# Robotic lawn mower: product brief

**Who and why**
- Home owners with lawns of up to 1,000 m² who want them kept short without doing it themselves.
- Sold under our garden brand at a middle price and built by a contract maker. Cost matters, but returns for water damage cost more.
- 20,000 a year.

**What it does**
- Mows by itself inside a boundary wire and drives home to charge.
- In two 12-hour days it passes over at least 1,000 m².
- Cuts at least 200 mm wide, and to within 50 mm of its right side, so that little is left along edges.
- Cutting height is set by hand, without tools, at least from 35 to 55 mm, in steps of 10 mm or finer.
- Climbs 35%.
- Avoids furniture and trees before touching them where it can. A touch in front or at a side must be noticed.

**Limits**
- At most 700 x 480 x 260 mm and 12 kg.
- 18 V battery, about 1 hour of mowing per charge, replaceable with a screwdriver.
- Stays outdoors all season and gets hosed down: IP45.

**Must fit**
- Our charging station: it meets the right flank at two contacts 78 mm apart and 151 mm above the ground, and gives 21 V, limited to 2.5 A.

**Safety and abuse**
- EN 50636-2-107. Blades stop within 2 seconds of a press on STOP, a lift or a tilt. Fingers and feet at the body's edge must not reach them.
- STOP survives a 200 N slap, and the height control 70 N from a hand.
- The parts round the blades take 60 N from below when the mower rides up on a root.
- People carry it by its body, and set it down with its whole weight on any one wheel.

# The design

## What the lawn asks for

Three cases size the machine, with loads taken at the 12 kg limit (118 N).

- **Climbing 35%** with a rolling resistance of 0.1: 118 N x (0.33 + 0.09) = 50 N at the ground.
- **Set down on one wheel:** 118 N on that wheel's axle.
- **Coverage:** 0.35 m/s and a 220 mm cut sweep 277 m² an hour. A 4 Ah pack at 2.5 A needs 1.6 hours plus the taper, say 2. Two 12-hour days hold eight runs of an hour, or 2,200 m². That leaves half for overlap.

## Getting the blades to the edge

The blades swing on a 220 mm circle. The main choices:

| Choice | Taken | Alternative, and why it loses |
|---|---|---|
| Cutter's place | 65 mm right of the middle; tips pass 42 mm inside the right side | On the middle line, the tips stay 108 mm inside. Reaching 50 mm from there takes a 336 mm circle, whose left tips need a second guard |
| Steering | Two driven rear wheels, one free front caster | A steered wheel needs an actuator of its own; two driven wheels steer by their speeds alone |
| Wheel drive | 42 mm brushless gearmotor, 150:1 | Direct drive needs 2.5 N·m; the 56 mm cutter motor is rated at a tenth of that |
| Cutting height | Lift the cutter alone, 12 N | Lifting the whole mower is about ten times the work at the hand, through three wheels |
| Touch sensing | The whole outer body floats | A front bumper misses the flanks |

The caster's stem stands 385 mm ahead of the rear axle. Its wheel sweeps 60 mm about it and clears the cutter's round shield by about 30 mm. The battery stands upright in the tail, behind the axle, where it loads the driven wheels.

## Climbing

With 202 mm wheels, each needs 50 N x 0.101 m / 2 = 2.5 N·m. The gearmotors give 3 N·m rated and 4.5 N·m peak, at 33 rpm.

A ball bearing in the motor mount sits 34 mm inside the wheel's middle. The whole weight on one wheel bends the 12 mm shaft there with 118 N x 34 mm = 4 N·m, or 24 MPa.

Grip is less certain than torque. I estimate that a third of the weight rests on the caster, so the tyres need a friction coefficient of about 0.7 on the full slope. Hence soft treads with deep lugs.

## A cutter that rises and stays dry

The motor turns the disc directly: 0.25 N·m at 2,600 rpm is 68 W. Three thin blades swing freely and give way to a stone. Each pulls with about 17 N (2.5 g at 93 mm radius). The motor reverses, so both edges of a blade wear.

The motor stands in a cup that slides in a fixed guide. The dial's 20-tooth pinion turns a 48-tooth sleeve, whose three ramps lift the cup by its lugs. 240° at the dial gives 100° at the sleeve and 30 mm of lift, in seven positions 5 mm apart. The ramps rise at about 24°, too steep for friction to hold. A leaf spring therefore snaps up into notches under the pinion.

The dial's end stop acts directly between dial and cover. A hand's 70 N at 42 mm radius puts 135 N on it.

A six-fold rubber bellows closes the gap between cup and chassis. The motor is screwed to a finned aluminium plate, because a plastic foot would keep its heat in.

## Keeping fingers out on the right

The offset brings the blades close to the right side, so a slotted tray closes them in there. Its open inner edge lies 87 mm inside the body's skirt. Its floor runs 6.5 mm under the blades, but only 3.8 mm under the heads of their screws. The front wall leans forward as a ramp for grass and roots.

## One dry box, one loose coat

Battery, boards and motors sit in one sealed tub with a cover. A 6 mm foam cord is squeezed to 4 mm by 11 screws. Motor shafts have lip seals, the dial's shaft has an O-ring, and leads to the outside pass through sealed sockets.

The outer body stands on four bonded rubber buffers. Each is good for 100 N in tension, so two of them can carry the mower. A magnet under the shell moves over a three-axis Hall sensor when the body is pushed. Two ultrasonic sensors look ahead from 200 mm above the ground.

The caster drops 8 mm when the nose is lifted, which takes a magnet away from two Hall sensors. STOP has a magnet and a Hall channel at each end. STOP or a lifted nose clears a latch that shorts the windings of all three motors.

A tilt need not let the caster drop. An accelerometer on the main board therefore shows the controller how far the mower leans, and more than 30° for 0.2 seconds clears the latch too. The 35% slope leans it by only 19°. A watchdog clears the latch if the controller hangs. To stop disc and blades in the 1.8 seconds left, the shorted motor must brake with about 0.0008 kg·m² x 272 rad/s / 1.8 s = 0.12 N·m on average, half its rated torque.

## Materials and processes

At 20,000 a year, moulds pay for nearly every plastic piece. Walls are mostly 2.5 to 3.5 mm, with about 1° of draft.

| Pieces | Material | Process, and what it asks |
|---|---|---|
| Shell, pods, dial, STOP key | ASA, for sun | Injection moulded |
| Lower body, rail | PP, tough when bumped | Injection moulded; slides for side holes |
| Tub, guide, cup, shield, edge guard, wheels | PP-GF30 | Injection moulded; the tub has a slide at each motor |
| Cover | PC-ABS | Injection moulded |
| Motor mounts, disc, battery lid, contact holder | PA6-GF30 | Injection moulded; the bearing seat is then bored |
| Pinion, bush / lift sleeve | Acetal / PA6 | Injection moulded |
| Treads | TPE | Moulded over the wheels; parted between the lug rows |
| Bellows | EPDM | Rubber moulded, stripped off its mandrel |
| Motor plate, hub | Aluminium A380 | Die-cast; bores and threads cut afterwards |
| Blades | 420 stainless | Stamped, hardened, ground |
| Charging contacts | Brass, nickel plated | Stamped |
| Caster stem | 304 stainless | Bent rod |

Bought: motors, battery pack, bearings, shaft seals, buffers, ultrasonic sensors, accelerometer, display, connectors and most screws.

## Leads that move

The cutter's leads make half a turn inside the cup, which gives them slack for the lift. A horn and a fork on the guide then carry them past the gear. Forward leads lie in two combs. The battery, console and pod leads have loops, so that they can be unplugged with the pack drawn out or the cover or shell lifted.

## Building and mending it

1. Fit caster and wheel drives to the tub.
2. Build the cutter unit aside and screw it in, then fit the detent spring and pinion.
3. Fit boards and leads, then the seal and the cover with its STOP key.
4. Fit dial, buffers and wheels, then the lower body and the shell.
5. Fit battery, shield, hub, disc and edge guard from below.

The battery comes out downward behind a lid with two screws. Each blade is held by one.

## Check against the brief

- **Size:** met, 625 x 428 x 231 mm (limit 700 x 480 x 260).
- **Mass:** 10 kg estimated; to be weighed.
- **Cut:** met, 220 mm wide (200 asked), 42 mm from the right side (50), 30 to 60 mm high in 5 mm steps (35 to 55 in 10).
- **Coverage:** met on paper, 2,200 m² in two days, if a run lasts its hour.
- **Run time:** to be tested. The pack's 72 Wh allow 72 W on average. With all motors at rated power it lasts about 36 minutes. If mowing draws over 72 W, the pack must grow.
- **Battery change:** met, two screws.
- **35% slope:** motor torque met; grip on wet grass to be tested. If it slips, more weight must rest on the drive wheels.
- **Station:** met, contacts 78 mm apart at 151 mm.
- **Boundary wire, driving home:** to be tested. The two coils planned for the front board aren't in the model yet.
- **IP45:** to be tested.
- **All season outdoors:** not shown. Cover, lower body, rail and the other outer plastics that aren't ASA also stand in the sun and need UV-stabilised grades, then a weathering test.
- **Stopping and EN 50636-2-107:** missed for a lifted tail or side. Neither need let the caster drop. On level ground the mower leans 30° only once both drive wheels are about 180 mm up (360 mm x sin 30°), or one of them about 150 mm (it stands 303 mm from the line between the other and the caster; 303 mm x sin 30°). The model has no sensor that notices either sooner. Before release, the mower must get one that clears the latch. Still to be worked out is how far the buffers stretch when the body is lifted by its tail or a side, and whether a sensor there can tell that from a push. The blades must be shown to stop within 2 seconds of a lifted tail, of a lifted side and of a tilt. The rest, fingers and feet at the edge included, is to be tested.
- **Obstacles:** to be tested. Objects too low for the ultrasonic sensors are found by touch, if taller than the 63 mm under the nose.
- **STOP, 200 N:** the key lands on two tubes, 1.6 MPa on their ends; the key itself and the cover that carries the tubes to be tested.
- **Height control, 70 N:** to be tested at the stop walls.
- **60 N from below:** to be tested, because of the 3.8 mm under the screw heads. The bend of tray and shield must be worked out first.
- **Carrying and setting down:** buffers, drive shafts and caster stem hold by the sums; the stem's outer upper bend takes 118 N x 51 mm = 6 N·m, or 120 MPa, and 304 yields at about 210 MPa. The collar under the caster's bush, which one set screw holds on the stem, the threaded inserts under the buffers, and drops are to be tested.
- **Middle price:** not costed.

One point stays open. At the lowest cut, the tray runs only 20 mm above the ground, so it meets bumps first. The buyer has yet to say whether that will do; if not, the lowest cut must rise to 35 mm, and the tray to 25 mm.

design.py (build123d, millimetres) builds the pieces and their assembly, and ends with product, the parts list, where each made piece names the folder of its shop programs. Its other words: bodies: what moves as one, the first standing still; joins: how the copies of a body hold; joints: a tree, each at 0 in the pose drawn; holds_by: the pair that keeps a setting, or hand, or load; lifted: off the floor for this move; stops: copies that meet at the end of a range; couples: gears, screws, belts and cables; followers: pushed along until they touch; rolls: how it runs on the floor; springs: their two ends; cables: drawn only; order: each copy with the way it comes from, and how far; show: about six seconds of the product at work; along: threaded on before the wire is fixed; bends: pressed aside as the other moves; yearly: how many are made in a year; spec: the ratings, loads, sizes and flows of such a product; turn: leaves its place by turning; drives: what moves each axis. Part 1 of 3:

FILE: design.py
"""Boundary-wire robotic lawn mower: x forward, y left, z up, origin on the ground under the middle of the rear axle."""

import functools
import math

from build123d import *
from build123d.topology import SkipClean


SkipClean.clean = False  # the sculpted faces stay as they are cut

WALL = 3.5
THIN = 2.5
DRAFT = 0.018  # 1 degree, as a slope
FINE = 0.011  # 0.6 degrees, on ribs, bosses and bores
FAR = 330  # beyond the body, to either side

# ---- Axes
AXLE_Z = 101
WHEEL_Y = 146  # inner face of a drive wheel
WHEEL_ANGLES = {1: 84, -1: 42}  # of a spoke pair; left, right
DIAL = (168, 0)
MODULE, PINION_TEETH, SLEEVE_TEETH = 2, 20, 48
GEAR_CENTRES = MODULE * (PINION_TEETH + SLEEVE_TEETH) / 2
CUTTER_BEARING = -74  # from the dial
CUTTER = (DIAL[0] + GEAR_CENTRES * math.cos(math.radians(CUTTER_BEARING)), GEAR_CENTRES * math.sin(math.radians(CUTTER_BEARING)))
CUT_Z, LIFT = 45, 15  # 30 to 60 mm of cut
CASTER_X, TRAIL, CASTER_R, CASTER_DROP = 385, 25, 35, 8

# ---- Thread-forming screws: pilot, clearance, boss
PILOT, CLEAR, BOSS = 3.1, 4.4, 8.0  # ST3.9
SMALL_PILOT, SMALL_CLEAR, SMALL_BOSS = 2.3, 3.3, 6.2  # ST2.9

# ---- White shell. Control points of its two creases, from the tail to the nose
SHELL_TOP_CREASE = [(-101, 0, 218), (-101, 35, 218), (-96, 68, 218), (-73, 96, 219), (-38, 102, 221), (20, 102, 221), (62, 102, 220), (85, 103, 219), (115, 113, 218), (145, 131, 218),
                    (172, 146, 218), (205, 153, 217), (265, 153, 214), (318, 150, 208), (378, 142, 199), (428, 122, 185), (464, 86, 172), (477, 45, 167), (477, 0, 167)]
SHELL_TAIL = [(-107, 0, 213), (-107, 35, 213), (-103, 72, 213), (-78, 103, 213), (-40, 110, 214), (20, 110, 214), (62, 110, 214), (80, 116, 211)]
SHELL_LEFT = [(105, 146, 197), (135, 178, 182), (146, 208, 168), (178, 208.5, 166), (265, 208, 162), (315, 206, 155), (375, 187, 144), (430, 160, 135), (474, 112, 130), (489, 55, 128), (490, 0, 128)]
SHELL_RIGHT = [(98, 142, 199), (114, 172, 180), (140, 182, 173), (175, 192, 173), (265, 193, 174), (320, 192, 171), (385, 174, 161), (432, 146, 141), (474, 110, 130), (489, 55, 128), (490, 0, 128)]
SHELL_EAVE = {11: 2, 12: 3.5, 13: 3.5, 14: 1}  # the right flank is hollowed by so much at these points, above the contacts
# x, height at the crease, in the valley, on the spine
SHELL_ROOF = [(-130, 215, 215, 215), (-66, 220, 220, 219), (-2, 221, 221, 220), (62, 220, 220, 219), (126, 218, 218, 217), (190, 218, 216, 215),
              (254, 215, 209, 211), (318, 208, 201, 204), (382, 198, 191, 194), (446, 179, 176, 179), (510, 152, 152, 155)]
SPINE = ((245, 67), (473, 50))  # x, half width
SHELL_EDGE = {1: [(-150, 209.5, 0), (64, 209.5, 40), (96, 197, 60), (144, 175, 14), (158, 74, 14), (288, 74, 12), (304, 118, 10), (540, 114, 0)],  # the lower edge, from the side
              -1: [(-150, 209.5, 0), (64, 209.5, 40), (101, 192, 20), (119, 168, 10), (280, 170, 300), (386, 158, 10), (404, 143, 30), (478, 116, 30), (540, 114, 0)]}
OPENING = [(-61, -65, 38), (246, -65, 8), (246, 81, 42), (128, 81, 30), (106, 65, 30), (-61, 65, 38)]
OPENING_Z, OPENING_TILT, OPENING_R = 210, 1, 73
HUMP_R, HUMP_Z = 84, 226
SEAT_Z = 184  # the pods stand here
TAIL_SCREWS = [(-58, 102, 200), (-58, -102, 200)]
DECK_SCREWS = [(160, 152, 189), (140, -150.5, 184), (262, 158, 189), (264, -150.5, 189), (362, 140, 182), (362, -140, 182)]
SHELL_SCREWS = TAIL_SCREWS + DECK_SCREWS  # all outside the chassis' rim, where a driver reaches them from below
SHELL_PEGS, PEG_D = [(50, 90), (50, -90)], 4.6  # they locate the shell in the tail's deck
SHELL_PAD = 4.5  # of the lower body under their heads
BADGE, BADGE_DEEP = (25, 98, 5, (394, 0)), 0.6  # the recess on the spine; its lettering is left off
BUMP_MAGNET = (420, 0, 169)  # over a three-axis Hall sensor: 0.7 mT for each mm that the body is pushed, any way

# ---- Pods
POD_PLAN = [(294, 72, 20), (332, 72, 10), (345, 62, 10), (393, 59, 9), (393, 124, 9), (294, 124, 20)]
POD_BAFFLE, POD_BAFFLE_Z = [(380, 62, 4), (413, 59, 6), (407, 98, 60), (393, 121, 6), (380, 121, 4)], 190
POD_SHOULDER, POD_SLOPE = 207, 1.5  # height at its rear end, degrees of rise
POD_RIDGE = [(312, 84, 6), (387, 84, 6), (387, 112, 6), (312, 112, 6)]
POD_TOP = 220
POD_GROOVES = (349, 358, 367, 376)
POD_SCREWS = [(306, 98), (378, 112)]
SENSOR_AT, SENSOR_TOE = (387.5, 84, 200), 6
POD_CABLE, POD_CABLE_HOLE = (324, 98), 18  # the lead's plug passes it

# ---- Black lower body
DECK_Z, TAIL_DECK_Z, BAR_Z = 172, 207, 166
BODY_ROOF = [(-140, TAIL_DECK_Z, 0), (66, TAIL_DECK_Z, 0), (128, DECK_Z, 0), (388, DECK_Z, 0), (520, 118, 0)]
BAR_PLAN = [(-121, -113, 55), (72, -113, 20), (124, -166, 14), (175, -160, 12), (175, 180, 12), (150, 180, 14), (72, 113, 20), (-121, 113, 55)]
# the hull's control points round the front, anticlockwise: foot (x, y), then (inset, z) of the band's top, the ledge's edge, the ledge's root, and the inset of the wall's top
HULL = [(30, -214.5, 1.5, 124, 3.5, 130, 34, 142, 40), (45, -214.5, 1.5, 130, 3.5, 136, 34, 146, 40), (60, -214.5, 1.6, 136, 3.6, 142, 34, 150, 44), (92, -214.5, 1.9, 153, 3.9, 159, 38, 163, 64),
        (103, -214.5, 1.9, 155, 3.9, 162, 42, 165, 68), (109, -214.5, 1.5, 126, 3.5, 136, 41, 146, 64), (122, -214.5, 1.1, 108, 3.1, 114, 40, 132, 56), (134, -214.5, 1.1, 108, 3, 113, 40, 128, 48),
        (200, -214.5, 1.1, 108, 3, 113, 42, 126, 46), (290, -214.5, 1.1, 107, 3, 112, 44, 125, 48), (345, -214.5, 1.1, 108, 5, 117, 46, 127, 50), (380, -208, 1.1, 109, 7, 121, 44, 132, 55),
        (440, -170, 1.1, 109, 7, 121, 30, 130, 46), (487, -116, 1.1, 103, 5, 108, 24, 114, 32), (499, -55, 1.1, 99, 4, 103, 17, 108, 25), (503, 0, 1, 91, 4, 96, 19, 104, 27),
        (503, 55, 0.6, 80, 4, 84, 21, 100, 30), (487, 122, 0.5, 75, 4, 79, 25, 100, 36), (440, 171, 0.5, 74, 4, 78, 25, 102, 42), (380, 201, 0.5, 72, 5, 76, 24, 106, 46), (320, 210.5, 0.5, 70, 7, 73, 17, 124, 33),
        (265, 210.5, 0.5, 70, 7, 73, 12, 146, 25), (190, 210.5, 0.5, 70, 7, 73, 12, 150, 23), (150, 210.5, 0.5, 70, 8, 73, 18, 150, 32), (112, 210.5, 0.5, 70, 6, 73, 19, 150, 62), (85, 210.5, 0.5, 70, 3, 73, 15, 150, 85)]
BODY_EDGE = {1: [(-150, BAR_Z, 0), (101, BAR_Z, 0), (103, 56, 0), (330, 56, 200), (420, 63, 200), (540, 63, 0)],
             -1: [(-150, BAR_Z, 0), (55, BAR_Z, 0), (57, 49, 0), (352, 49, 0), (366, 63, 0), (540, 63, 0)]}
FENDER_ARC = [(-113, 140), (-107, 168), (-93, 193), (-72, 212), (-48, 224), (-20, 230), (8, 229), (34, 223), (58, 213), (82, 196), (102, 171), (113, 146)]
FENDER_ROWS = [(92, 15), (126, 4.5), (131, 0), (184, 1.5), (210, 7)]  # y, and how far the arc is drawn in
FENDER_PLAN = [(-130, 80, 0), (130, 80, 0), (130, 186, 0), (32, 186, 48), (10, 197, 48), (-77, 197, 70), (-107, 166, 0), (-130, 150, 0)]
FENDER_ROOT = 112.5
WHEEL_WELL = {1: [(-140, 70, 0), (130, 70, 0), (130, 190, 0), (60, 190, 0), (60, 205, 0), (-140, 205, 0)], -1: [(-140, 70, 0), (130, 70, 0), (130, 206, 0), (-140, 206, 0)]}
SILL = [(-217.7, 30, 0), (-190, 30, 0), (-190, 80, 0), (-211, 73, 0), (-217, 65, 0)]  # y, z: the step at the foot of the right panel
RAIL_X = 197  # the sill ends and the rail begins
PLINTH = [(160, -176.5, 5), (306, -176.5, 5), (306, -150, 5), (160, -150, 5)]
PLINTH_Z = (100, 168)
DOCK_NOTCH = [(236, -204), (300, -204), (300, -179), (236, -179)]
DECK_OPENING = [(-96, -72, 12), (78, -72, 8), (78, -108, 6), (120, -140, 10), (280, -140, 30), (315, -124, 20), (365, -124, 20), (420, -104, 30), (466, -60, 30),
                (466, 60, 30), (420, 104, 30), (365, 124, 20), (315, 124, 20), (280, 140, 30), (120, 140, 10), (78, 108, 6), (78, 72, 8), (-96, 72, 12)]
SIGNS = (8, 15.5, 187)  # panels on the rear bar: count, pitch, height
BAR_NOTCH, BAR_NOTCH_X = [(86, BAR_Z - 1, 0), (96, BAR_Z + 8, 4), (112, BAR_Z + 8, 4), (118, BAR_Z - 1, 0)], (-125, -70)  # y, z: the bar's edge steps up to each fender
POSTS = [(-8, 88, TAIL_DECK_Z), (335, 143, DECK_Z)]  # x, y, deck; and mirrored
POST_D, POST_L, POST_STUD = 15, 25, 10  # a bonded rubber buffer, screwed at both ends
POST_H, POST_BOSS, INSERT_D = POST_L + WALL, 10, 5

# ---- Rail and charging contacts
RAIL_SIDE = [(RAIL_X + 0.5, 49, 0), (354, 49, 0), (368, 63.5, 0), (540, 66, 0), (540, 96, 0), (221, 98, 2), (RAIL_X + 0.5, 76, 2)]
RAIL_END, RAIL_GAP = -14, 0.1
RAIL_TEETH = (-62, 3.9, 12)  # first angle, step, count, seen from RAIL_FOCUS
RAIL_FOCUS = (290, 0)
RAIL_STUDS, RAIL_STUD_Z, STUD = (222, 268, 314), 78, 4.0
RAIL_BOLT = (-32, 81)  # y, z
CONTACT_X, CONTACT_PITCH, CONTACT_Z = 229.5, 78, 151
HOLDER_PLAN = [(-65, -14, 13), (0, -14, 20), (26, -23, 16), (70, -23, 14), (70, 14, 13), (-65, 14, 13)]
HOLDER_H, NOSE_H, CONTACT_OUT = 8.5, 19.5, 28.5
CONTACT_W, CONTACT_T, CONTACT_SHOULDER, CONTACT_TAB = 26, 1.5, 29, 7
CONTACT_EYE = (2.5, -8.5)  # across, place: the lead is hooked through it and soldered
HOLDER_SCREWS = (-9, 9)

# ---- Tub and cover
RIM_Z, BAND_Z, FLOOR_Z, TROUGH_Z, ROOF_Z = 150, 132, 102, 70, 165
TUB_HALF = [(440, 58, 30), (398, 103, 40), (268, 132, 60), (130, 132, 30), (100, 118, 30), (-44, 118, 10), (-44, 88, 13), (-90, 88, 28)]
TUB_PLAN = TUB_HALF + [(x, -y, r) for x, y, r in TUB_HALF[::-1]]
TROUGH = (-38, 36)
WELL_AT, WELL_R, WELL_Z = (-62, 60), 26.2, 64
FLOOR_RIBS = ((80, 128, 255, 325), (45, 95))  # across at x, along at y
FIN_YS, FIN_X, FIN_Z = (-81, -45, -9, 27, 81), (-31, 20), 44
GUSSET_Z, GUSSET_REACH = 120, 16  # from the screw into the wall
GROOVE_W, GROOVE_DEEP, SEAL_CORD, SKIRT_GAP = 6, 4, 6, 32
RIM_SCREWS = [(-76, 97.5), (55, 130), (175, 144), (250, 144), (384, 118.5), (450, 0)]  # and mirrored
# Five 21700 cells of 4 Ah lie along y in a zigzag, 34.5 wide and 88.5 high, with their protection board at one end and the socket beside the top cell
BATTERY_AT, BATTERY, BATTERY_SOCKET = (-63, -19.5), (38, 78, 94), (5.5, 14)
LID_SCREWS = (-47.5, 47.5)
MOUNT_Y, MOUNT_SCREWS = 128, [(x, z) for x in (-25, 25) for z in (-20, 20)]
DRUM_R, SHELF_Z, GUIDE_Z, GUIDE_R = 50, 145, (106, 199), 32.8
GUIDE_SCREW_R, GUIDE_SCREW_ANGLES = 58.5, (50, 135, 225, 315)  # uneven: the guide goes in one way only
HORN_Z, HORN_LEADS, FORK_AT = 208, ((4, -4), (3, 4)), (55.5, 165, 176)  # the cutter's leads cross the ramps at this height: (across, aside) of each; then a fork holds them: radius, angle, height
COMBS, COMB_Y, COMB_LEADS = ((150, 140), (235, 128)), 56, ((3, -8), (3, 0), (3.5, 8))  # x and height at which they hold the forward leads; (across, aside) of each
LUG_W, LUG_ANGLES, KEEPER_SLOT = 4.4, (30, 150, 270), 210
CASTER_BOSS_Z, BUSH_D, BUSH_TAPER = 128, 12, 0.3
MAIN_BOARD_AT, MAIN_BOARD, MAIN_HOLES = (48, 0, 128), (140, 150), [(-62, 0), (0, -69), (0, 69), (64, -69), (64, 69)]
FRONT_BOARD_AT, FRONT_BOARD, FRONT_HOLES = (410, 0, 146), (28, 124), [(0, -40), (0, 40)]
LIFT_SENSOR_R = 14  # from the caster's stem, level with its magnet
CONSOLE_BOARD_AT, CONSOLE_BOARD, CONSOLE_HOLES = (50, 0, 199.2), (116, 90), [(x, y) for x in (-30, 52) for y in (-41, 41)]
BOARD_T = 1.6
TILT_SENSOR_AT = (-50, 0)  # on the main board, near a screw
CONSOLE_Z, PANEL_Z, DOME_Z = 207, 214, 204
CONSOLE_PLAN = [(-57, -59, 32), (238, -59, 8), (238, 73, 36), (128, 73, 24), (110, 59, 24), (-57, 59, 32)]
PANEL_PLAN = [(-50, -53.5, 27), (114, -53.5, 14), (114, 53.5, 14), (-50, 53.5, 27)]
TOWER_R, TOWER_Z = 61, 222
TOWER_PANEL = (38, 52, 84, 0.4)  # two sunk arcs on its top: radii, angle, depth; their lettering is left off
WINDOW_AT, WINDOW = (79, 0), (28, 62)
KEYS = [(54, y) for y in (-28, -14, 0, 14, 28)] + [(40, y) for y in (-28, -14, 0, 24)]
SOUNDER_AT = (24, 24)  # it sounds through the foil
KEYPAD_PLAN = [(9, -49, 3), (110, -49, 11), (110, 49, 11), (9, 49, 3)]
KEYPAD_T, KEY_HOLE = 0.175, 12  # the plungers end 0.2 +-0.25 under the foil, which gives the stroke of 0.45 mm to 3 N, and the longest, 0.7 mm, to 9 N
STOP_PLAN = [(-45, -49, 23), (5, -49, 10), (5, 49, 10), (-45, 49, 23)]
STOP_Z, STOP_TRAVEL = (212, 227), 4
STOP_POSTS, STOP_GUIDE_Z = [(-20, -28), (-20, 28)], 193
STOP_MAGNETS = [(-5, 36), (-5, -36)]  # one at each end, so that the key trips wherever it is pressed
STOP_SEAL, STOP_SEAL_SEAT = (7.8, 11.6, 2), 1.4  # a foam ring, and the depth of its seat
STOP_DRAIN = (-12, 51.5)  # in the left rim of its well
RAIN_PINS = [(-53.5, -14), (-53.5, 14)]
RAIN_PAD_X, DISPLAY_ROWS = -4, (-15, 15)
BULKHEADS = [(290, 40), (290, -40), (100, -92)]  # sealed sockets for the left and right pod and the contacts
SMALL_RING_SEAT = 1.15  # squeezes a 1.5 mm O-ring by 23%

# ---- Drive wheel, along its own z from the inner face outward
WHEEL_W, WHEEL_R, TREAD_R, RIM_R, CAP_R = 42, 101, 91, 85, 80.3
LUGS, SPOKES = 24, 5
SHAFT_D, SHAFT_FLATS, HUB_DEEP = 12, 9, 20
GEARBOX_D, GEARBOX_PCD = 42, 36
BEARING_D, BEARING_SEAT, WHEEL_SEAL_D = 24, 8, 20  # 6901: bored to H7, so deep
SHAFT_PLAY, SHAFT_LEAD = 0.04, (0.7, 2)  # under size beyond the bearing; a 20 degree lead-in for the seal's lip

# ---- Height adjustment and cutter
GEAR_Z, GEAR_W, BACKLASH = SHELF_Z, 10, 0.35
RAMP_TURN, DETENTS = 100, 7
DIAL_TURN = RAMP_TURN * SLEEVE_TEETH / PINION_TEETH
CUP_Z, CUP_R, LUG_H = (78, 189.5), 32, 9
BELLOWS_FOLDS, BELLOWS_R, BELLOWS_T = 6, (36.9, 44.3), 1.5  # 0.75 square to the folds: 15 mm of stretch take 3 N, against the carrier's 12 N of weight
BELLOWS_LIP, LIP_GAP = (3.4, 1.6), 1.3  # its lower end is squeezed into this gap
BELLOWS_BEAD, BEAD_GAP = 3.6, 2.8  # the round bead at its flange's edge, and the gap between drum and guide
DRUM_TOP = SHELF_Z - WALL - BEAD_GAP
BEAD_R, BEAD_Z = DRUM_R - 1.5, DRUM_TOP + BEAD_GAP / 2
LEAF_AT, LEAF_W, LEAF_T, LEAF_BEND_R, LEAF_ROOT = (DIAL[0], 16, 136.5), 12, 0.8, 4.8, (43, 53)
LEAF_ARM, LEAF_SLOPE, LEAF_RISE, LEAF_TIP, DETENT_Z = 38, 5, 8.5, 2.5, 142.8
LEAF_FREE = 3  # degrees steeper when free: 2 mm and 9 N in a notch, which hold 0.28 N m against the carrier's 0.1
MOTOR_D, MOTOR_H, MOTOR_PCD, MOTOR_SHAFT = 56, 62, 36, 10
MOTOR_Z, MOTOR_PILOT, MOTOR_PEG, CUTTER_SEAL_D = CUP_Z[0] + WALL, (20, 2.5), (4, (-MOTOR_PCD / 2, 0)), 18
PLATE_R, PLATE_Z, PLATE_BOSS, PLATE_FINS = 45, CUP_Z[0] - 3, (25.3, 23.3), 12  # the boss: radius, flat
SHIELD_SCREW_R, SHIELD_SCREW_ANGLES = 39.5, (0, 60, 120, 180, 245, 295)
HUB_Z, HUB_PCD = 60, 32
DISC_R, BLADE_R, BLADES = 93, 84, 3
BLADE_L, BLADE_W, BLADE_T, BLADE_HOLE, BLADE_EYE, BLADE_BEVEL = 35, 18, 0.6, 6.4, 9, 16
SHIELD_R, SHIELD_Z, SHIELD_RIB_Z, SHIELD_BRACE = 117, 66, 85.5, 88
SHIELD_EDGE = [(-150, CUT_Z - 4, 0), (-10, CUT_Z - 4, 0), (30, CUT_Z + 9, 0), (160, CUT_Z + 9, 0)]  # below the blades behind, above them where the grass comes in
GUARD_OPEN, GUARD_Z, GUARD_FLOOR, GUARD_RAMP = -62, 35.5, 3, 26  # its inner edge lies 87 mm inside the body's skirt, beyond a finger's reach
GUARD_PLAN = [(-117, GUARD_OPEN, 0), (-117, -74, 5), (-93, -74, 3), (-51, -116, 3), (-51, -131, 6), (78, -131, 10), (147, GUARD_OPEN, 0)]
GUARD_SCREWS = [(-110, -68), (-43, -124.5), (15, -124.5), (70, -124.5), (132, -68)]
GUARD_SLOT, GUARD_SLOTS = 7, [(-109, 4), (-97, 14), (-85, 30), (-73, 46)]  # y, and where each ends behind the blades' front arc
GUARD_VENTS = [(-97, -42, -6), (-85, -53, -16)]  # y, from, to
DIAL_R, DIAL_Z, DIAL_RIBS = 45, (208, 231), 7
JOURNAL_D, PINION_NECK, JOURNAL_TOP = 16, 196, 209
PINION_END, PINION_FLATS, PINION_TOP = 12.6, (4.5, -3.9), 222  # unlike flats: the dial goes on one way only
PINION_FLOAT = 0.6  # the detent spring lifts the pinion so far off its post, against the cover
DIAL_STOP_R, DIAL_STOP_ARC = 21.7, 50  # the dial's stop wall; the cover's fills the rest of the turn

# ---- Caster
STEM_D, STEM_BEND_R, STEM_ARM_Z, STEM_SIDE, STEM_TOP, STEM_END, STEM_THREAD = 8, 12, 80, 44, 146, -37, 14
ROLLER_W, ROLLER_HUB, ROLLER_BEARING, SHIM_T = 28, 23, (22, 7), 1  # two sealed 608 bearings


# ---------------------------------------------------------------- sketches and plain features

SIDE = Plane(origin=(0, 0, 0), x_dir=(1, 0, 0), z_dir=(0, -1, 0))  # x, z
FRONT = Plane.YZ  # y, z


def outline(corners, inset=0.0, at=Plane.XY):
    """A polygon of corners (x, y, radius), moved inward by inset, as a face."""
    points = [Vector(c[0], c[1]) for c in corners]
    hand = math.copysign(1, sum(a.cross(b).Z for a, b in zip(points, points[1:] + points[:1])))
    turns = []
    for k, (p, c) in enumerate(zip(points, corners)):
        a, b = (p - points[k - 1]).normalized(), (points[(k + 1) % len(points)] - p).normalized()
        way = math.copysign(1, a.cross(b).Z)
        p = p + Vector(-a.Y - b.Y, a.X + b.X) * (hand * inset / (1 + a.dot(b)))
        if len(c) > 2 and c[2]:
            r, half = max(c[2] - way * hand * inset, 0.3), math.radians(a.get_angle(b)) / 2
            turns.append((p - a * (r * math.tan(half)), p + (b - a).normalized() * (r / math.cos(half) - r), p + b * (r * math.tan(half))))
        else:
            turns.append((p,))
    edges = []
    for turn, after in zip(turns, turns[1:] + turns[:1]):
        if len(turn) == 3:
            edges.append(Edge.make_three_point_arc(*turn))
        edges.append(Edge.make_line(turn[-1], after[0]))
    return Face(Wire(edges)).moved(at.location)


def oblong(length, width, radius, at=(0, 0)):
    return [(at[0] + i * length / 2, at[1] + j * width / 2, radius) for i, j in ((-1, -1), (1, -1), (1, 1), (-1, 1))]


def tiers(corners, *levels, at=Plane.XY):
    """The outline at each (height, inset): the sections of a drafted body."""
    return [outline(corners, inset, at.offset(z)) for z, inset in levels]


def block(corners, *levels, at=Plane.XY):
    return Solid.make_loft([f.outer_wire() for f in tiers(corners, *levels, at=at)], ruled=True)


def rib(corners, root, tip, at=Plane.XY, slope=FINE):
    """The outline at tip, growing by its draft toward root."""
    return block(corners, (root, -slope * abs(tip - root)), (tip, 0), at=at)


def across(corners, y0, y1, inset=0.0):
    """A side outline (x, z) drawn out from y0 to y1."""
    return Solid.extrude(outline(corners, inset, SIDE.offset(-y0)), (0, y1 - y0, 0))


def section(corners):
    """Half a section (radius, z) of a round piece, to revolve about z."""
    return outline(corners, at=SIDE)


def turned(corners):
    return Solid.revolve(section(corners), 360, Axis.Z)


def peg(d, root, tip, slope=FINE):
    """A boss or core pin along z, d across at its tip."""
    return turned([(0, root), (d / 2 + slope * abs(tip - root), root), (d / 2, tip), (0, tip)])


def rod(d, z0, z1):
    return peg(d, z0, z1, 0)


def pilot(d, mouth, floor):
    """The cored hole for a thread-forming screw, with a lead-in."""
    way = math.copysign(1, floor - mouth)
    return turned([(0, mouth), (d / 2 + 0.5, mouth), (d / 2, mouth + way * 0.5), (d / 2 - 0.009 * abs(floor - mouth), floor), (0, floor)])


def flatted(d, flat, z0, z1, both=False):
    """A round with one flat or two, each that far from the axis."""
    return rod(d, z0, z1) & block([(-flat if both else -d, -d), (flat, -d), (flat, d), (-flat if both else -d, d)], (z0 - 1, 0), (z1 + 1, 0))


def flatted_cone(ends, both=False):
    """A lead-in for a flatted round, between two of (z, diameter, flat)."""
    (z0, d0, f0), (z1, d1, f1) = ends
    wedge = [(-(f0 if both else d0), z0), (f0, z0), (f1, z1), (-(f1 if both else d0), z1)]
    return turned([(0, z0), (d0 / 2, z0), (d1 / 2, z1), (0, z1)]) & across(wedge, -d0, d0)


def lead_slots(leads, z, top, length):
    """Slots along x that hold leads of (diameter, y) at height z, each with a lead-in."""
    return [block(oblong(length, d, 0, (0, y)), (z - d / 2, 0), (top - 1, -DRAFT * (top - z)), (top + 0.1, -0.7)) for d, y in leads]


def both_sides(points):
    return [(p[0], side * p[1], *p[2:]) for p in points for side in ((1, -1) if p[1] else (1,))]


def flipped(corners, side):
    return [(x, side * y, r) for x, y, r in corners]


def shifted(points, by):
    return [(by[0] + p[0], by[1] + p[1]) for p in points]


def polar(r, angle):
    return (r * math.cos(math.radians(angle)), r * math.sin(math.radians(angle)))


def under(edge):
    """All that lies below an edge drawn from the side."""
    return [(edge[0][0], 0, 0), *edge, (edge[-1][0], 0, 0)]


def skin(loops, inset=0.0):
    """A body ruled between closed splines, given by their control points from the bottom up, anticlockwise; the first and last loop are level."""
    loops, wires = [[Vector(p) for p in loop] for loop in loops], []
    for i, loop in enumerate(loops):
        points = []
        for k, p in enumerate(loop):
            along = (loop[(k + 1) % len(loop)] - p).normalized() + (p - loop[k - 1]).normalized()
            normals = [along.cross(loops[j + 1][k] - loops[j][k]).normalized() for j in (i - 1, i) if 0 <= j < len(loops) - 1]
            a, b = normals[0], normals[-1]
            points.append(p - ((a + b) / (1 + a.dot(b)) if len(normals) == 2 else Vector(a.X, a.Y) / (1 - a.Z**2)) * inset)
        wires.append(Wire([Edge.make_bspline(points, range(len(points) + 1), 3, periodic=True)]))
    return Solid.make_loft(wires, ruled=True)


def gear_outline(teeth, z):
    """Involute teeth of 20 degrees; one points along x."""
    pitch, pressure = MODULE * teeth / 2, math.radians(20)
    base, root, tip = pitch * math.cos(pressure), pitch - 1.25 * MODULE, pitch + MODULE
    involute = lambda a: math.tan(a) - a
    half = lambda r: math.degrees((math.pi * MODULE - BACKLASH) / 4 / pitch + involute(pressure) - involute(math.acos(min(base / r, 1))))
    edges, step = [], 360 / teeth
    for k in range(teeth):
        rise, fall = ([(*polar(r, k * step + way * half(r)), z) for r in (root, pitch, tip)] for way in (-1, 1))
        edges += [Edge.make_three_point_arc(*rise), Edge.make_line(rise[2], fall[2]), Edge.make_three_point_arc(*fall[::-1]), Edge.make_line(fall[0], (*polar(root, (k + 1) * step - half(root)), z))]
    return Face(Wire(edges))


# ---------------------------------------------------------------- the floating body. A *_form(t) is the solid t inside a piece's skin


def shell_flanks(t):
    def loop(right, left):
        return [Vector(x, -y, z) for x, y, z in right] + [Vector(p) for p in left[-2:0:-1]]

    low, top = loop(SHELL_TAIL + SHELL_RIGHT, SHELL_TAIL + SHELL_LEFT), loop(SHELL_TOP_CREASE, SHELL_TOP_CREASE)
    outward = [Vector(b.Y - a.Y, a.X - b.X).normalized() for a, b in zip(low[-1:] + low, low[1:] + low[:1])]
    foot = [Vector(p.X, p.Y, 60) + n * (DRAFT * (p.Z - 60)) for p, n in zip(low, outward)]
    eave = [p + (q - p) * 0.3 + Vector(0, SHELL_EAVE.get(k, 0), 0) for k, (p, q) in enumerate(zip(low, top))]
    past = [p + (q - p) * 1.5 for p, q in zip(eave, top)]
    return skin([foot, low, eave, past, [Vector(p.X, p.Y, 250) for p in past]], t)


def shell_roof(t):
    (x0, w0), (x1, w1) = SPINE
    wires = []
    for x, crease, valley, spine in SHELL_ROOF:
        w, drop = w0 + (w1 - w0) * (x - x0) / (x1 - x0) - 4 - 0.3 * t, t * (1.06 if x > 400 else 1)
        sides = [[(x, s * y, z - drop) for y, z in ((w + 5, min(valley, spine)), (105, valley), (150, crease), (230, 2 * crease - valley))] for s in (1, -1)]
        crown = [(x, w, spine - drop), (x, 0, spine + (1.5 if x > 150 else 0.1) - drop), (x, -w, spine - drop)]
        corners = [sides[0][-1], (x, 230, 50), (x, -230, 50), sides[1][-1]]
        wires.append(Wire([Edge.make_spline(sides[1][::-1]), Edge.make_line(sides[1][0], crown[2]), Edge.make_three_point_arc(*crown[::-1]), Edge.make_line(crown[0], sides[0][0]),
                           Edge.make_spline(sides[0]), *(Edge.make_line(a, b) for a, b in zip(corners, corners[1:]))]))
    return Solid.make_loft(wires)


def pod_seat(side):
    """The pod's outline, run out to the nose."""
    return flipped([*POD_PLAN[:3], (470, 55, 0), (470, POD_PLAN[-1][1], 0), POD_PLAN[-1]], side)


@functools.cache
def shell_form(t):
    with BuildPart() as form:
        add(shell_flanks(t))
        add(shell_roof(t), mode=Mode.INTERSECT)
        hump = turned([(0, 192), (HUMP_R + 13 - 1.1 * t, 192), (HUMP_R - 1.5 - 1.1 * t, HUMP_Z + 4), (0, HUMP_Z + 4)]).moved(Location(CUTTER))
        add(hump & across(under([(80, HUMP_Z, 0), (195, HUMP_Z, 300), (295, 210, 0)]), -FAR, FAR, t))  # round the cutter's tower
        loft(tiers(OPENING, (-5 - t, 5 - 0.41 * t), (20, -20 - 1.41 * t), at=Plane(Pos(0, 0, OPENING_Z) * Rot(0, OPENING_TILT, 0))), ruled=True, mode=Mode.SUBTRACT)  # bevel of the opening
        with Locations(CUTTER):
            add(turned([(0, 197 - t), (OPENING_R - 5 + 0.62 * t, 197 - t), (OPENING_R + 13 + 1.12 * t, 233), (0, 233)]), mode=Mode.SUBTRACT)
        for side in (1, -1):
            loft(tiers(pod_seat(side), (SEAT_Z - t, -0.5 - t), (230, -1.5 - t)), ruled=True, mode=Mode.SUBTRACT)
    return form.part


def below_edge(edges, lift=0.0):
    """All that lies under a skirt's left and right lower edge."""
    return [across(under(edges[side]), 0, side * FAR, -lift) for side in (1, -1)]


def shell_opening():
    """Round the console and the cutter's tower."""
    return block(OPENING, (191, 0.3), (240, -0.6)) + peg(2 * OPENING_R - 0.5, 239, 192, DRAFT).moved(Location(CUTTER))


def make_shell():
    # screw bosses, pegs, and the boss of the bump magnet
    bosses = [(peg(BOSS, 235, z) - pilot(PILOT, z, 236)).moved(Location((x, y))) for x, y, z in SHELL_SCREWS]
    peg_end = [(PEG_D / 2 + 0.05, TAIL_DECK_Z), (PEG_D / 2, TAIL_DECK_Z - WALL), (PEG_D / 2 - 1, TAIL_DECK_Z - WALL - 2), (0, TAIL_DECK_Z - WALL - 2)]
    bosses += [turned([(0, 235), (PEG_D / 2 + 0.9, 235), (PEG_D / 2 + 0.6, TAIL_DECK_Z), *peg_end]).moved(Location(p)) for p in SHELL_PEGS]
    x, y, z = BUMP_MAGNET
    bosses.append((peg(19.6, 200, z) - turned([(0, z), (7.65, z), (7.6, z + 5), (7, z + 5), (6.7, 201), (0, 201)])).moved(Location((x, y))))
    with BuildPart() as shell:
        add(shell_form(0))
        add(shell_form(WALL) - bosses, mode=Mode.SUBTRACT)
        add([below - bosses for below in below_edge(SHELL_EDGE)], mode=Mode.SUBTRACT)
        add(shell_opening(), mode=Mode.SUBTRACT)
        add(block(oblong(*BADGE), (180, 0.2), (205, -0.2)) - shell_roof(BADGE_DEEP), mode=Mode.SUBTRACT)
        # pod screws, sensor bosses and cable holes
        with Locations(*both_sides(POD_SCREWS)):
            add(rod(CLEAR, SEAT_Z - 5, SEAT_Z + 1), mode=Mode.SUBTRACT)
        with Locations(*both_sides([POD_CABLE])):
            add(rod(POD_CABLE_HOLE, SEAT_Z - 5, SEAT_Z + 1), mode=Mode.SUBTRACT)
        with Locations(*[sensor_place(side) * Pos(x, y, -SENSOR_AT[2]) for side in (1, -1) for x, y in SENSOR_EARS]):
            add(peg(SMALL_BOSS, SEAT_Z - 1, SENSOR_FOOT))
            add(pilot(SMALL_PILOT, SENSOR_FOOT, SEAT_Z - 1.2), mode=Mode.SUBTRACT)
    return shell.part


def hull_loops():
    """Foot, band, ledge and wall of the front hull. The last points close it inside the wheel wells."""
    foot = [Vector(row[:2]) for row in HULL]
    ends = [foot[0] - Vector(10, 0, 0), *foot, foot[-1] - Vector(10, 0, 0)]
    inward = [((b - p).normalized() + (p - a).normalized()).normalized().rotate(Axis.Z, 90) for a, p, b in zip(ends, foot, ends[2:])]
    inward = [Vector(0, -math.copysign(1, p.Y)) if p.X < 300 else n for p, n in zip(foot, inward)]
    loops = []
    for level in range(5):
        loop = []
        for p, n, row in zip(foot, inward, HULL):
            inset, z = (-DRAFT * 9, 40, *row[2:], 180)[2 * level : 2 * level + 2]
            loop.append(p + n * inset + Vector(0, 0, z))
        first, last = loop[0], loop[-1]
        loops.append([Vector(20 + 2 * level, 0, last.Z), Vector(10 + 2 * level, -120, first.Z), Vector(10 + 2 * level, first.Y, first.Z), *loop, Vector(66 + 2 * level, last.Y, last.Z), Vector(64 + 2 * level, 70, last.Z)])
    return loops


def fender_vault(side, t):
    wires = []
    for y, drawn_in in FENDER_ROWS:
        arc = [Vector(x, side * y, z) - Vector(x, 0, z - AXLE_Z).normalized() * (drawn_in + t) for x, z in FENDER_ARC]
        corners = [arc[-1], Vector(arc[-1].X + 6, side * y, 20), Vector(arc[0].X - 6, side * y, 20), arc[0]]
        wires.append(Wire([Edge.make_spline(arc, parameters=list(range(len(arc)))), *(Edge.make_line(a, b) for a, b in zip(corners, corners[1:]))]))
    root = block(oblong(400, 2 * FENDER_ROOT, 0), (TAIL_DECK_Z - 2 - t, -t), (250, -t - 1))
    return Solid.make_loft(wires, ruled=True) - root


@functools.cache
def body_form(t):
    with BuildPart() as form:
        add(skin(hull_loops(), t) & block(oblong(1200, 600, 0), (0, 0), (DECK_Z + 1 - t, 0)))
        loft(tiers(DOCK_NOTCH, (113 - t, -t), (140, -9 - t)), ruled=True, mode=Mode.SUBTRACT)  # clears the station's guide
        loft(tiers(PLINTH, (PLINTH_Z[0], t), (PLINTH_Z[1] - t, t + DRAFT * (PLINTH_Z[1] - t - PLINTH_Z[0]))), ruled=True)
        extrude(outline(SILL, t, FRONT.offset(40)), RAIL_X - 40 - t, dir=(1, 0, 0))
        loft(tiers(BAR_PLAN, (45, t - 4), (199 - 0.4 * t, t + 1.1), (211, 12.5 + 1.38 * t)), ruled=True)  # rear bar
        add(across(under(BODY_ROOF), -FAR, FAR, t), mode=Mode.INTERSECT)
        for side in (1, -1):
            if t < WALL:
                add(fender_vault(side, t) & block(flipped(FENDER_PLAN, side), (10, -200 * DRAFT), (250, 40 * DRAFT)))
            if t:
                add(fender_vault(side, WALL) & block(flipped(WHEEL_WELL[side], side), (10, 0), (250, 0)))
    return form.part


def plinth_place():
    """On the plinth's face between the contacts: x forward, y up, z outward."""
    return Pos(CONTACT_X, PLINTH[0][1] + DRAFT * (CONTACT_Z - PLINTH_Z[0]), CONTACT_Z) * Rot(90 - math.degrees(math.atan(DRAFT)), 0, 0)


def flank_holes():
    """The holes in the right flank, as pins along y: contact tabs, holder screws and rail studs"""
    holes = [(CONTACT_X + s * CONTACT_PITCH / 2, CONTACT_Z, 9, -168) for s in (1, -1)] + [(CONTACT_X + x, CONTACT_Z, SMALL_CLEAR + 0.2, -168) for x in HOLDER_SCREWS]
    return [rod(d, -y, FAR).moved(SIDE.location * Pos(x, z)) for x, z, d, y in holes + [(x, RAIL_STUD_Z, STUD + 0.6, -208) for x in RAIL_STUDS]]


def sign_panel():
    """The sunk panel of the rear bar with its raised fields; their symbols are left off."""
    count, pitch, z = SIGNS
    face = FRONT.offset(BAR_PLAN[0][0])
    panel = block(oblong(count * pitch + 3, pitch + 3, 1.5, (0, z)), (2, 0), (-80, -1.5), at=face)
    return panel - [block(oblong(pitch - 2.6, pitch - 2.6, 1, ((k - (count - 1) / 2) * pitch, z)), (3, 0), (1.3, 0.1), at=face) for k in range(count)]


def nose_bolt_hole():
    return rod(5.2, 490, 600).moved(FRONT.location * Pos(*RAIL_BOLT))


def bar_notches():
    rear, front = BAR_NOTCH_X
    return [Solid.extrude(outline([(side * y, z, r) for y, z, r in BAR_NOTCH], at=FRONT.offset(rear)), (front - rear, 0, 0)) for side in (1, -1)]


def make_lower_body():
    with BuildPart() as body:
        add(body_form(0))
        add(below_edge(BODY_EDGE), mode=Mode.SUBTRACT)
        add(bar_notches(), mode=Mode.SUBTRACT)
        add(body_form(WALL), mode=Mode.SUBTRACT)
        loft(tiers(DECK_OPENING, (130, -0.8), (220, 0.8)), ruled=True, mode=Mode.SUBTRACT)
        # wells in the tail's deck and towers on the front one meet the shell's bosses
        for x, y, z in TAIL_SCREWS:
            with Locations((x, y)):
                add(peg(14, TAIL_DECK_Z - THIN, z - SHELL_PAD, DRAFT))
                add([peg(9.2, TAIL_DECK_Z + 1, z, DRAFT), peg(CLEAR, z + 1, z - SHELL_PAD - 1)], mode=Mode.SUBTRACT)
        for x, y, z in DECK_SCREWS:
            with Locations((x, y)):
                add(peg(13, DECK_Z - 1, z, DRAFT))
                add(turned([(0, DECK_Z - WALL - 0.5), (4.6, DECK_Z - WALL - 0.5), (4.2, z - SHELL_PAD), (CLEAR / 2, z - SHELL_PAD), (CLEAR / 2 - 0.1, z + 1), (0, z + 1)]), mode=Mode.SUBTRACT)
        with Locations(*both_sides(POSTS)):
            add(rod(CLEAR, -WALL - 1, 1), mode=Mode.SUBTRACT)
        with Locations(*[(x, y, TAIL_DECK_Z) for x, y in SHELL_PEGS]):
            add(peg(PEG_D + 0.3, 1, -WALL - 4), mode=Mode.SUBTRACT)
        add([*flank_holes(), sign_panel(), nose_bolt_hole()], mode=Mode.SUBTRACT)
    return body.part


@functools.cache
def bumper(out):
    """The hull's band, carried up past the rail, so far outside it."""
    foot, band = hull_loops()[:2]
    return skin([foot, [a + (b - a) * ((115 - a.Z) / (b.Z - a.Z)) for a, b in zip(foot, band)]], -out)


def bumper_hit(origin, direction, out):
    """Where a ray from inside leaves the bumper."""
    return max((p for p, _ in bumper(out).find_intersection_points(Axis(origin, direction))), key=lambda p: p.dot(Vector(direction)))


def make_rail():
    with BuildPart() as rail:
        add(bumper(RAIL_GAP + WALL))
        first, step, count = RAIL_TEETH
        spots = [bumper_hit((*RAIL_FOCUS, 80), (*polar(1, first + k * step), 0), RAIL_GAP + WALL) for k in range(count + 1)]
        teeth = []
        for a, b in zip(spots, spots[1:]):  # saw teeth round the nose
            way = (b - a).normalized()
            out = Vector(way.Y, -way.X)
            crest = a + way * 1.5 + out * 1.6
            teeth.append(block([tuple(p)[:2] for p in (a - out * 1.2, crest, b - way * 1.5 - out * 0.1, b - way * 1.5 - out * 1.2)], (67, 0), (94, 0)))
        add(teeth)
        add(bumper(RAIL_GAP), mode=Mode.SUBTRACT)
        loft(tiers(RAIL_SIDE, (-RAIL_END, -2.3), (222, 0), at=SIDE), ruled=True, mode=Mode.INTERSECT)
        with Locations(*[SIDE.location * Pos(x, RAIL_STUD_Z) for x in RAIL_STUDS]):
            add(turned([(0, 205), (STUD / 2 - 0.6, 205), (STUD / 2 - 0.05, 206), (STUD / 2 + 0.06, 215), (0, 215)]))
        add(nose_bolt_hole(), mode=Mode.SUBTRACT)
    return rail.part


@functools.cache
def holder_form(t):
    with BuildPart() as form:
        loft(tiers(HOLDER_PLAN, (-t, t), (HOLDER_H - 2 - 0.4 * t, t + 0.3), (HOLDER_H - t, 2.3 + 0.4 * t)), ruled=True)
        for side in (1, -1):
            at = (side * CONTACT_PITCH / 2, 0)
            loft(tiers(oblong(46, 22, 10.5, at), (2, t), (HOLDER_H + 1.5 - t, t + 0.3)), ruled=True)
            loft(tiers(oblong(36, 15, 7, at), (2, t - 0.5), (NOSE_H - 2 - 0.4 * t, t + 0.3), (NOSE_H - t, 1.8 + 0.5 * t)), ruled=True)
    return form.part


def make_contact_holder():
    with BuildPart() as holder:
        add(holder_form(0))
        add(holder_form(2), mode=Mode.SUBTRACT)
        for side in (1, -1):
            loft(tiers(oblong(CONTACT_W + 0.2, CONTACT_T + 0.2, 0, (side * CONTACT_PITCH / 2, 0)), (NOSE_H - 3, 0), (NOSE_H + 1, 0)), ruled=True, mode=Mode.SUBTRACT)
        with Locations(*[(x, 0) for x in HOLDER_SCREWS]):
            add(peg(SMALL_BOSS, HOLDER_H - 1, 0))
            add(pilot(SMALL_PILOT, 0, HOLDER_H - 1.3), mode=Mode.SUBTRACT)
    return holder.part


def contact_outline():
    half = [(CONTACT_TAB / 2, -12, 1), (CONTACT_TAB / 2, 0, 0.8), (CONTACT_SHOULDER / 2, 0, 0.8), (CONTACT_SHOULDER / 2, NOSE_H - 2, 0.5), (CONTACT_W / 2, NOSE_H - 2, 0.5), (CONTACT_W / 2, CONTACT_OUT, 3)]
    return half + [(-x, y, r) for x, y, r in half[::-1]]


def make_contact():
    with BuildPart() as contact:
        extrude(outline(contact_outline()), CONTACT_T, dir=(0, 0, 1))
        with Locations((0, CONTACT_EYE[1])):
            add(rod(CONTACT_EYE[0], -1, CONTACT_T + 1), mode=Mode.SUBTRACT)
    return contact.part


SENSOR_EARS, SENSOR_FOOT = [(-38, -9), (-38, 9)], SEAT_Z + 7.5


def sensor_place(side):
    """At the transducer's face, x along its beam."""
    return Pos(SENSOR_AT[0], side * SENSOR_AT[1], SENSOR_AT[2]) * Rot(0, 0, -side * SENSOR_TOE)


def sensor_window(side):
    return turned([(0, -1), (8, -1), (9.2, 12), (9.2, 60), (0, 60)]).moved(Pos(SENSOR_AT[0], side * SENSOR_AT[1], SENSOR_AT[2]) * Rot(0, 90, 0))


@functools.cache
def pod_form(t):
    rear = POD_PLAN[0][0]
    slope = Plane(Pos(rear, 0, POD_SHOULDER) * Rot(0, -POD_SLOPE, 0) * Pos(-rear, 0, 0))
    with BuildPart() as form:
        loft([outline(POD_PLAN, t, Plane.XY.offset(SEAT_Z - t)), *tiers(POD_PLAN, (3 - 0.3 * t, 2 + t), (7 - t, 4.5 + 0.6 * t), at=slope)], ruled=True)
        loft(tiers(POD_RIDGE, (208, t - 3), (POD_TOP - 1 - t, 1.5 + 0.8 * t), (POD_TOP - t, 3 + 0.8 * t)), ruled=True)
        loft(tiers(POD_BAFFLE, (SEAT_Z - t, t), (POD_BAFFLE_Z - t, t + 0.5)), ruled=True)
    return form.part


def make_left_pod():
    with BuildPart() as pod:
        add(pod_form(0))
        slots = [block(oblong(2.4, 90, 0, (x, 92)), (SEAT_Z - 1, 0.5), (225, 0)) for x in POD_GROOVES]
        add(Compound(slots) - pod_form(0.8) - block(POD_RIDGE, (200, -1.4), (230, -1.4)), mode=Mode.SUBTRACT)
        bosses = [(peg(BOSS, 230, SEAT_Z) - pilot(PILOT, SEAT_Z, 231)).moved(Location(p)) for p in POD_SCREWS]
        add(pod_form(THIN) - bosses, mode=Mode.SUBTRACT)
        add(sensor_window(1), mode=Mode.SUBTRACT)
    return pod.part


def make_right_pod():
    with BuildPart() as pod:
        add(make_left_pod())
        mirror(about=Plane.XZ, mode=Mode.REPLACE)
    return pod.part


# ---------------------------------------------------------------- the sealed chassis


def lid_plan():
    return oblong(BATTERY[0] + 10, 2 * LID_SCREWS[1] + 9, 14)


def pedestal(top, small=False):
    """A screw boss on a cone that is cored from under the floor: what to add, and what to cut."""
    d, hole, deep = (SMALL_BOSS, SMALL_PILOT, 10.4) if small else (BOSS, PILOT, 13)
    return lambda floor: (turned([(0, floor + 1), (6.4, floor + 1), (5.6, top - deep + 0.5), (d / 2 + 0.2, top - deep + 0.5), (d / 2, top), (0, top)]),
                          [pilot(hole, top, top - deep + 0.6), peg(6.2, floor - 1, top - deep - 2, DRAFT)])


@functools.cache
def tub_form(t):
    lean = lambda z: t + 0.026 * (RIM_Z - z)
    with BuildPart() as form:
        loft(tiers(TUB_PLAN, (TROUGH_Z - 1, lean(TROUGH_Z - 1)), (RIM_Z + t, lean(RIM_Z + t))), ruled=True)
        a, b = TROUGH
        add(across([(-120, FLOOR_Z, 0), (a - 0.6, FLOOR_Z, 1), (a + 0.4, TROUGH_Z, 6), (b - 0.4, TROUGH_Z, 6), (b + 0.6, FLOOR_Z, 1), (470, FLOOR_Z, 0), (470, 170, 0), (-120, 170, 0)], -FAR, FAR, t), mode=Mode.INTERSECT)
        add(block([(-73, 103.5), (-63, 91.5), (-120, 91.5), (-120, 129.5), (-95, 129.5)], (-120, -t), (-43.2 + t, -t), at=FRONT.rotated((0, -1.2, 0))), mode=Mode.SUBTRACT)  # the battery box's right corner is cut away
        with Locations(WELL_AT):
            add(turned([(0, WELL_Z + t), (WELL_R - 1 - t, WELL_Z + t, 5 - t), (WELL_R - t, FLOOR_Z + 1 + 2 * t), (0, FLOOR_Z + 1 + 2 * t)]))
            add(block(oblong(34, 40, 0, (17, 0)), (TROUGH_Z + 1 + t, t + 0.6), (FLOOR_Z + 0.5 + 2 * t, t)))  # opens the well into the trough
        with Locations(CUTTER):  # the drum that takes the bellows
            add(turned([(0, 90), (DRUM_R - WALL + t + 1.2, 90), (DRUM_R - WALL + t, SHELF_Z - WALL + t), (0, SHELF_Z - WALL + t)]), mode=Mode.SUBTRACT)
    return form.part


def mount_frame(side):
    """On the axle, z outward."""
    return Pos(0, 0, AXLE_Z) * Rot(-90 * side, 0, 0)


def mount_slide(side):
    """What a side core forms at each wheel: the collar and bosses for the motor mount, and the holes"""
    at = mount_frame(side)
    pads = [turned([(0, 114.8), (27.2, 114.8), (27, MOUNT_Y), (0, MOUNT_Y)]), *(peg(BOSS + 0.5, 114.8, MOUNT_Y).moved(Location(p)) for p in MOUNT_SCREWS)]
    pads += [rib(oblong(4, 2.4, 0, (27.6, 0)), 114.8, MOUNT_Y - 1).moved(Rot(0, 0, math.degrees(math.atan2(y, x)))) for x, y in MOUNT_SCREWS]
    holes = [turned([(0, 108), (22.85, 108), (23.1, MOUNT_Y - 0.6), (23.7, MOUNT_Y), (0, MOUNT_Y)]), *(pilot(PILOT, MOUNT_Y, MOUNT_Y - 12.4).moved(Location(p)) for p in MOUNT_SCREWS)]
    return [p.moved(at) for p in pads], [h.moved(at) for h in holes]


def collar_window(side):
    """The room round a motor collar, where the rim has no skirt"""
    top = RIM_Z - GROOVE_DEEP - WALL
    return block([(-SKIRT_GAP, 72, 6), (SKIRT_GAP, 72, 6), (SKIRT_GAP, top), (-SKIRT_GAP, top)], (-side * 115, -0.1), (-side * FAR, -3), at=SIDE)

def make_tub():
    ears = both_sides(POSTS[1:])
    with BuildPart() as tub:
        add(tub_form(0))
        # the rim: a groove for the seal, a skirt outside it, screw bosses, and ears for the front posts
        with BuildPart(mode=Mode.PRIVATE) as rim:
            loft(tiers(TUB_PLAN, (BAND_Z, -GROOVE_W - WALL - 0.35), (RIM_Z, -GROOVE_W - WALL)), ruled=True)
            skirt = block(TUB_PLAN, (BAND_Z - 1, -GROOVE_W - WALL + 0.4), (RIM_Z, -GROOVE_W - WALL))
            for x, y, deck in ears:
                ear = oblong(24, 50, 11, (x, y - math.copysign(13, y)))
                add(block(ear, (BAND_Z, -0.2), (deck - POST_H, 0)))
                add(block(ear, (BAND_Z, THIN), (deck - POST_H - WALL, THIN + 0.2)) - skirt, mode=Mode.SUBTRACT)
                add(peg(POST_BOSS, deck - POST_H - 1, BAND_Z).moved(Location((x, y))))
                add(rod(INSERT_D, BAND_Z, deck).moved(Location((x, y))), mode=Mode.SUBTRACT)
            with Locations(*both_sides(RIM_SCREWS)):
                add(peg(BOSS + 0.6, BAND_Z, RIM_Z, DRAFT))
                add(pilot(PILOT, RIM_Z, BAND_Z + 2), mode=Mode.SUBTRACT)
            loft(tiers(TUB_PLAN, (BAND_Z, -GROOVE_W - 0.3), (RIM_Z - GROOVE_DEEP - WALL, -GROOVE_W)), ruled=True, mode=Mode.SUBTRACT)
            add([collar_window(side) for side in (1, -1)], mode=Mode.SUBTRACT)
        add(rim.part)
        floor = RIM_Z - GROOVE_DEEP
        add(block(TUB_PLAN, (floor, -GROOVE_W + 0.1), (RIM_Z, -GROOVE_W)) - block(TUB_PLAN, (floor - 1, -0.1), (RIM_Z + 1, 0.05)), mode=Mode.SUBTRACT)
        x, y = RIM_SCREWS[0]  # a gusset under each rear screw boss
        for side in (1, -1):
            gusset = Solid.extrude(outline([(side * (y - GUSSET_REACH), BAND_Z + 11), (side * (y + 3), BAND_Z + 11), (side * (y + 2.8), BAND_Z - 1), (side * (y - GUSSET_REACH), GUSSET_Z)], at=FRONT.offset(x - 3)), (6, 0, 0))
            add(gusset & rib(oblong(1.8, 220, 0, (x, 0)), RIM_Z, GUSSET_Z) - rod(PILOT + 2, BAND_Z + 2, RIM_Z).moved(Location((x, side * y))))
        # guard fins under the axle, tied by a web
        add([rib(oblong(FIN_X[1] - FIN_X[0], 2.4, 1, (sum(FIN_X) / 2, y)), TROUGH_Z + 2, FIN_Z) for y in FIN_YS])
        add(rib(oblong(2.2, FIN_YS[-1] - FIN_YS[0], 0, (FIN_X[0] + 24, 0)), TROUGH_Z + 2, FIN_Z + 4))
        add([peg(4.6, TROUGH_Z + 2, FIN_Z + 1.5).moved(Location((FIN_X[0] + 10, y))) for y in FIN_YS])  # a round rib on each
        ribs = [oblong(2.2, 280, 0, (x, 0)) for x in FLOOR_RIBS[0]] + [oblong(410, 2.2, 0, (TROUGH[1] + 205, y)) for y in FLOOR_RIBS[1]]
        add(tub_form(WALL) - [rib(plan, FLOOR_Z, FLOOR_Z + 17) for plan in ribs], mode=Mode.SUBTRACT)
        for side in (1, -1):
            pads, holes = mount_slide(side)
            add(pads)
            add(holes, mode=Mode.SUBTRACT)
        # the drum is open above: the bellows' bead lies on its rim, and four pedestals take the guide
        mouth = DRUM_R - WALL
        with Locations(CUTTER):
            add(turned([(0, DRUM_TOP - 0.6), (mouth, DRUM_TOP - 0.6), (mouth + 0.5, DRUM_TOP), (DRUM_R + 1, DRUM_TOP), (DRUM_R + 1, SHELF_Z + 1), (0, SHELF_Z + 1)]), mode=Mode.SUBTRACT)
        solid, holes = pedestal(SHELF_Z - WALL)(FLOOR_Z)
        for angle in GUIDE_SCREW_ANGLES:
            with Locations(on_cutter(0, GUIDE_SCREW_R, angle)):
                add([solid, rib(oblong(6, 2, 0, (-6.5, 0)), FLOOR_Z + 1, DRUM_TOP - 4)])
                add(holes, mode=Mode.SUBTRACT)
        # combs keep the forward leads away from the gears
        for x, z in COMBS:
            with Locations((x, COMB_Y)):
                add([rib(oblong(1.8, 30, 0), FLOOR_Z + 1, z + 7), rib(oblong(12, 1.8, 0, (0, 4)), FLOOR_Z + 1, z - 8)])
                add(lead_slots(COMB_LEADS, z, z + 7, 6), mode=Mode.SUBTRACT)
        # the battery's shaft, open below
        shaft = oblong(BATTERY[0] + 1, BATTERY[1] + 1, 3, BATTERY_AT)
        for side in (1, -1):
            add(rib(oblong(BATTERY[0] + 7, 2, 0, (BATTERY_AT[0] - 1.5, BATTERY_AT[1] + side * (BATTERY[1] / 2 + 2.1))), FLOOR_Z + 1, RIM_Z - 6))
        add(rib(oblong(2, BATTERY[1] + 6.2, 0, (BATTERY_AT[0] + BATTERY[0] / 2 + 2.1, BATTERY_AT[1])), FLOOR_Z + 1, RIM_Z - 6))
        add(block(shaft, (FLOOR_Z - 1, 0), (FLOOR_Z + WALL + 1, -0.06)), mode=Mode.SUBTRACT)
        add([rib(oblong(4.4, 3, 0, (BATTERY_AT[0], BATTERY_AT[1] + y - math.copysign(4.5, y))), FLOOR_Z + 1, FLOOR_Z + 13.5) for y in LID_SCREWS])
        with Locations(*[(BATTERY_AT[0], BATTERY_AT[1] + y) for y in LID_SCREWS]):
            add(peg(BOSS, FLOOR_Z + 1, FLOOR_Z + 14.5))
            add(pilot(PILOT, FLOOR_Z, FLOOR_Z + 12.5), mode=Mode.SUBTRACT)
        # the caster's boss, and the post that the pinion turns on
        with Locations((CASTER_X, 0)):
            add(peg(BUSH_D + 6, FLOOR_Z + 1, CASTER_BOSS_Z, 0.026))
            for angle in (0, 90):
                add(rib(oblong(44, 2, 0), FLOOR_Z + 1, CASTER_BOSS_Z - 10).moved(Rot(0, 0, angle + 45)))
            add(turned([(0, FLOOR_Z), (BUSH_D / 2 + BUSH_TAPER, FLOOR_Z), (BUSH_D / 2, CASTER_BOSS_Z - 1), (BUSH_D / 2, CASTER_BOSS_Z), (0, CASTER_BOSS_Z)]), mode=Mode.SUBTRACT)
        with Locations(DIAL):
            shoulder = GEAR_Z + 1 - PINION_FLOAT
            add(turned([(0, FLOOR_Z + 1), (9.2, FLOOR_Z + 1), (8.5, shoulder), (6.8, shoulder), (6.65, GEAR_Z + 13), (6, GEAR_Z + 14), (0, GEAR_Z + 14)]))
            add(turned([(0, FLOOR_Z - 1), (6.3, FLOOR_Z - 1), (5.6, GEAR_Z - 2.6), (4.2, GEAR_Z - 1.6), (4, GEAR_Z + 11.5), (0, GEAR_Z + 11.5)]), mode=Mode.SUBTRACT)
        # pedestals for the boards and the detent spring
        spots = [(p, MAIN_BOARD_AT[2]) for p in shifted(MAIN_HOLES, MAIN_BOARD_AT)] + [(p, FRONT_BOARD_AT[2]) for p in shifted(FRONT_HOLES, FRONT_BOARD_AT)]
        spots += [((LEAF_AT[0] + x, LEAF_AT[1]), LEAF_AT[2]) for x in LEAF_ROOT]
        feet = [(Location(p), *pedestal(top, small=True)(TROUGH_Z if p[0] < TROUGH[1] else FLOOR_Z)) for p, top in spots]
        add([solid.moved(at) for at, solid, _ in feet])
        add([hole.moved(at) for at, _, holes in feet for hole in holes], mode=Mode.SUBTRACT)
        with Locations(WELL_AT):  # for the vent
            add(rod(6, WELL_Z - 1, WELL_Z + WALL + 1), mode=Mode.SUBTRACT)
    return tub.part


def make_seal():
    """Soft closed-cell silicone foam, 50 kPa at 25%. The cover squeezes it by a third; it is drawn round"""
    path = outline(TUB_PLAN, -GROOVE_W / 2 + 0.05).outer_wire()
    run = path.edges().sort_by(Axis.X)[-1]
    with BuildPart() as seal:
        sweep(Face(Wire.make_circle(SEAL_CORD / 2, Plane(run @ 0, x_dir=(0, 0, 1), z_dir=run % 0))), path)
    return seal.part


COVER_INSET = WALL + 0.35  # the cover's wall goes down inside the tub's


def tower_form(t):
    return turned([(0, ROOF_Z - 6), (TOWER_R + 1 - t, ROOF_Z - 6), (TOWER_R - t, TOWER_Z - 5 - t, 5 - t), (40, TOWER_Z - 1 - t, 100), (0, TOWER_Z - t)])


@functools.cache
def cover_form(t):
    with BuildPart() as form:
        loft(tiers(TUB_PLAN, (RIM_Z - 3 - t, COVER_INSET + t), (ROOF_Z - 3 - 0.4 * t, COVER_INSET + t + 0.4), (ROOF_Z - t, COVER_INSET + 3.4 + 0.4 * t)), ruled=True)
        loft(tiers(oblong(BATTERY[0] + 7.4, 128, 6, (BATTERY_AT[0], 0)), (ROOF_Z - 8, t), (DOME_Z - t, t + 0.5)), ruled=True)  # over the battery
        loft(tiers(CONSOLE_PLAN, (ROOF_Z - 7, t - 1), (CONSOLE_Z - t, t)), ruled=True)
        panel = block(PANEL_PLAN, (CONSOLE_Z - 4, t - 0.4), (PANEL_Z - 1 - t, t), (PANEL_Z - t, 1 + t))
        add(panel - block(STOP_PLAN, (CONSOLE_Z - 5, -0.5 - t), (PANEL_Z + 1, -0.8 - t)))  # the well of the STOP key
        scallop = turned([(0, CONSOLE_Z - t), (DIAL_R + 2 + 0.45 * t, CONSOLE_Z - t), (DIAL_R + 18 + 1.3 * t, 226), (0, 226)]).moved(Location(DIAL))
        add(tower_form(t).moved(Location(CUTTER)) - scallop)
    return form.part


def stop_wall(arc, root, tip):
    """An end stop of the dial: a curved wall about x, loaded along its length"""
    wall = turned([(DIAL_STOP_R + way * (THIN / 2 + (z == root) * DRAFT * abs(tip - root)), z) for way, z in ((-1, root), (1, root), (1, tip), (-1, tip))])
    return wall & block([(0, 0), polar(40, -arc / 2), polar(40, arc / 2)], (root, 0.04 - 0.012 * abs(tip - root)), (tip, 0.04))
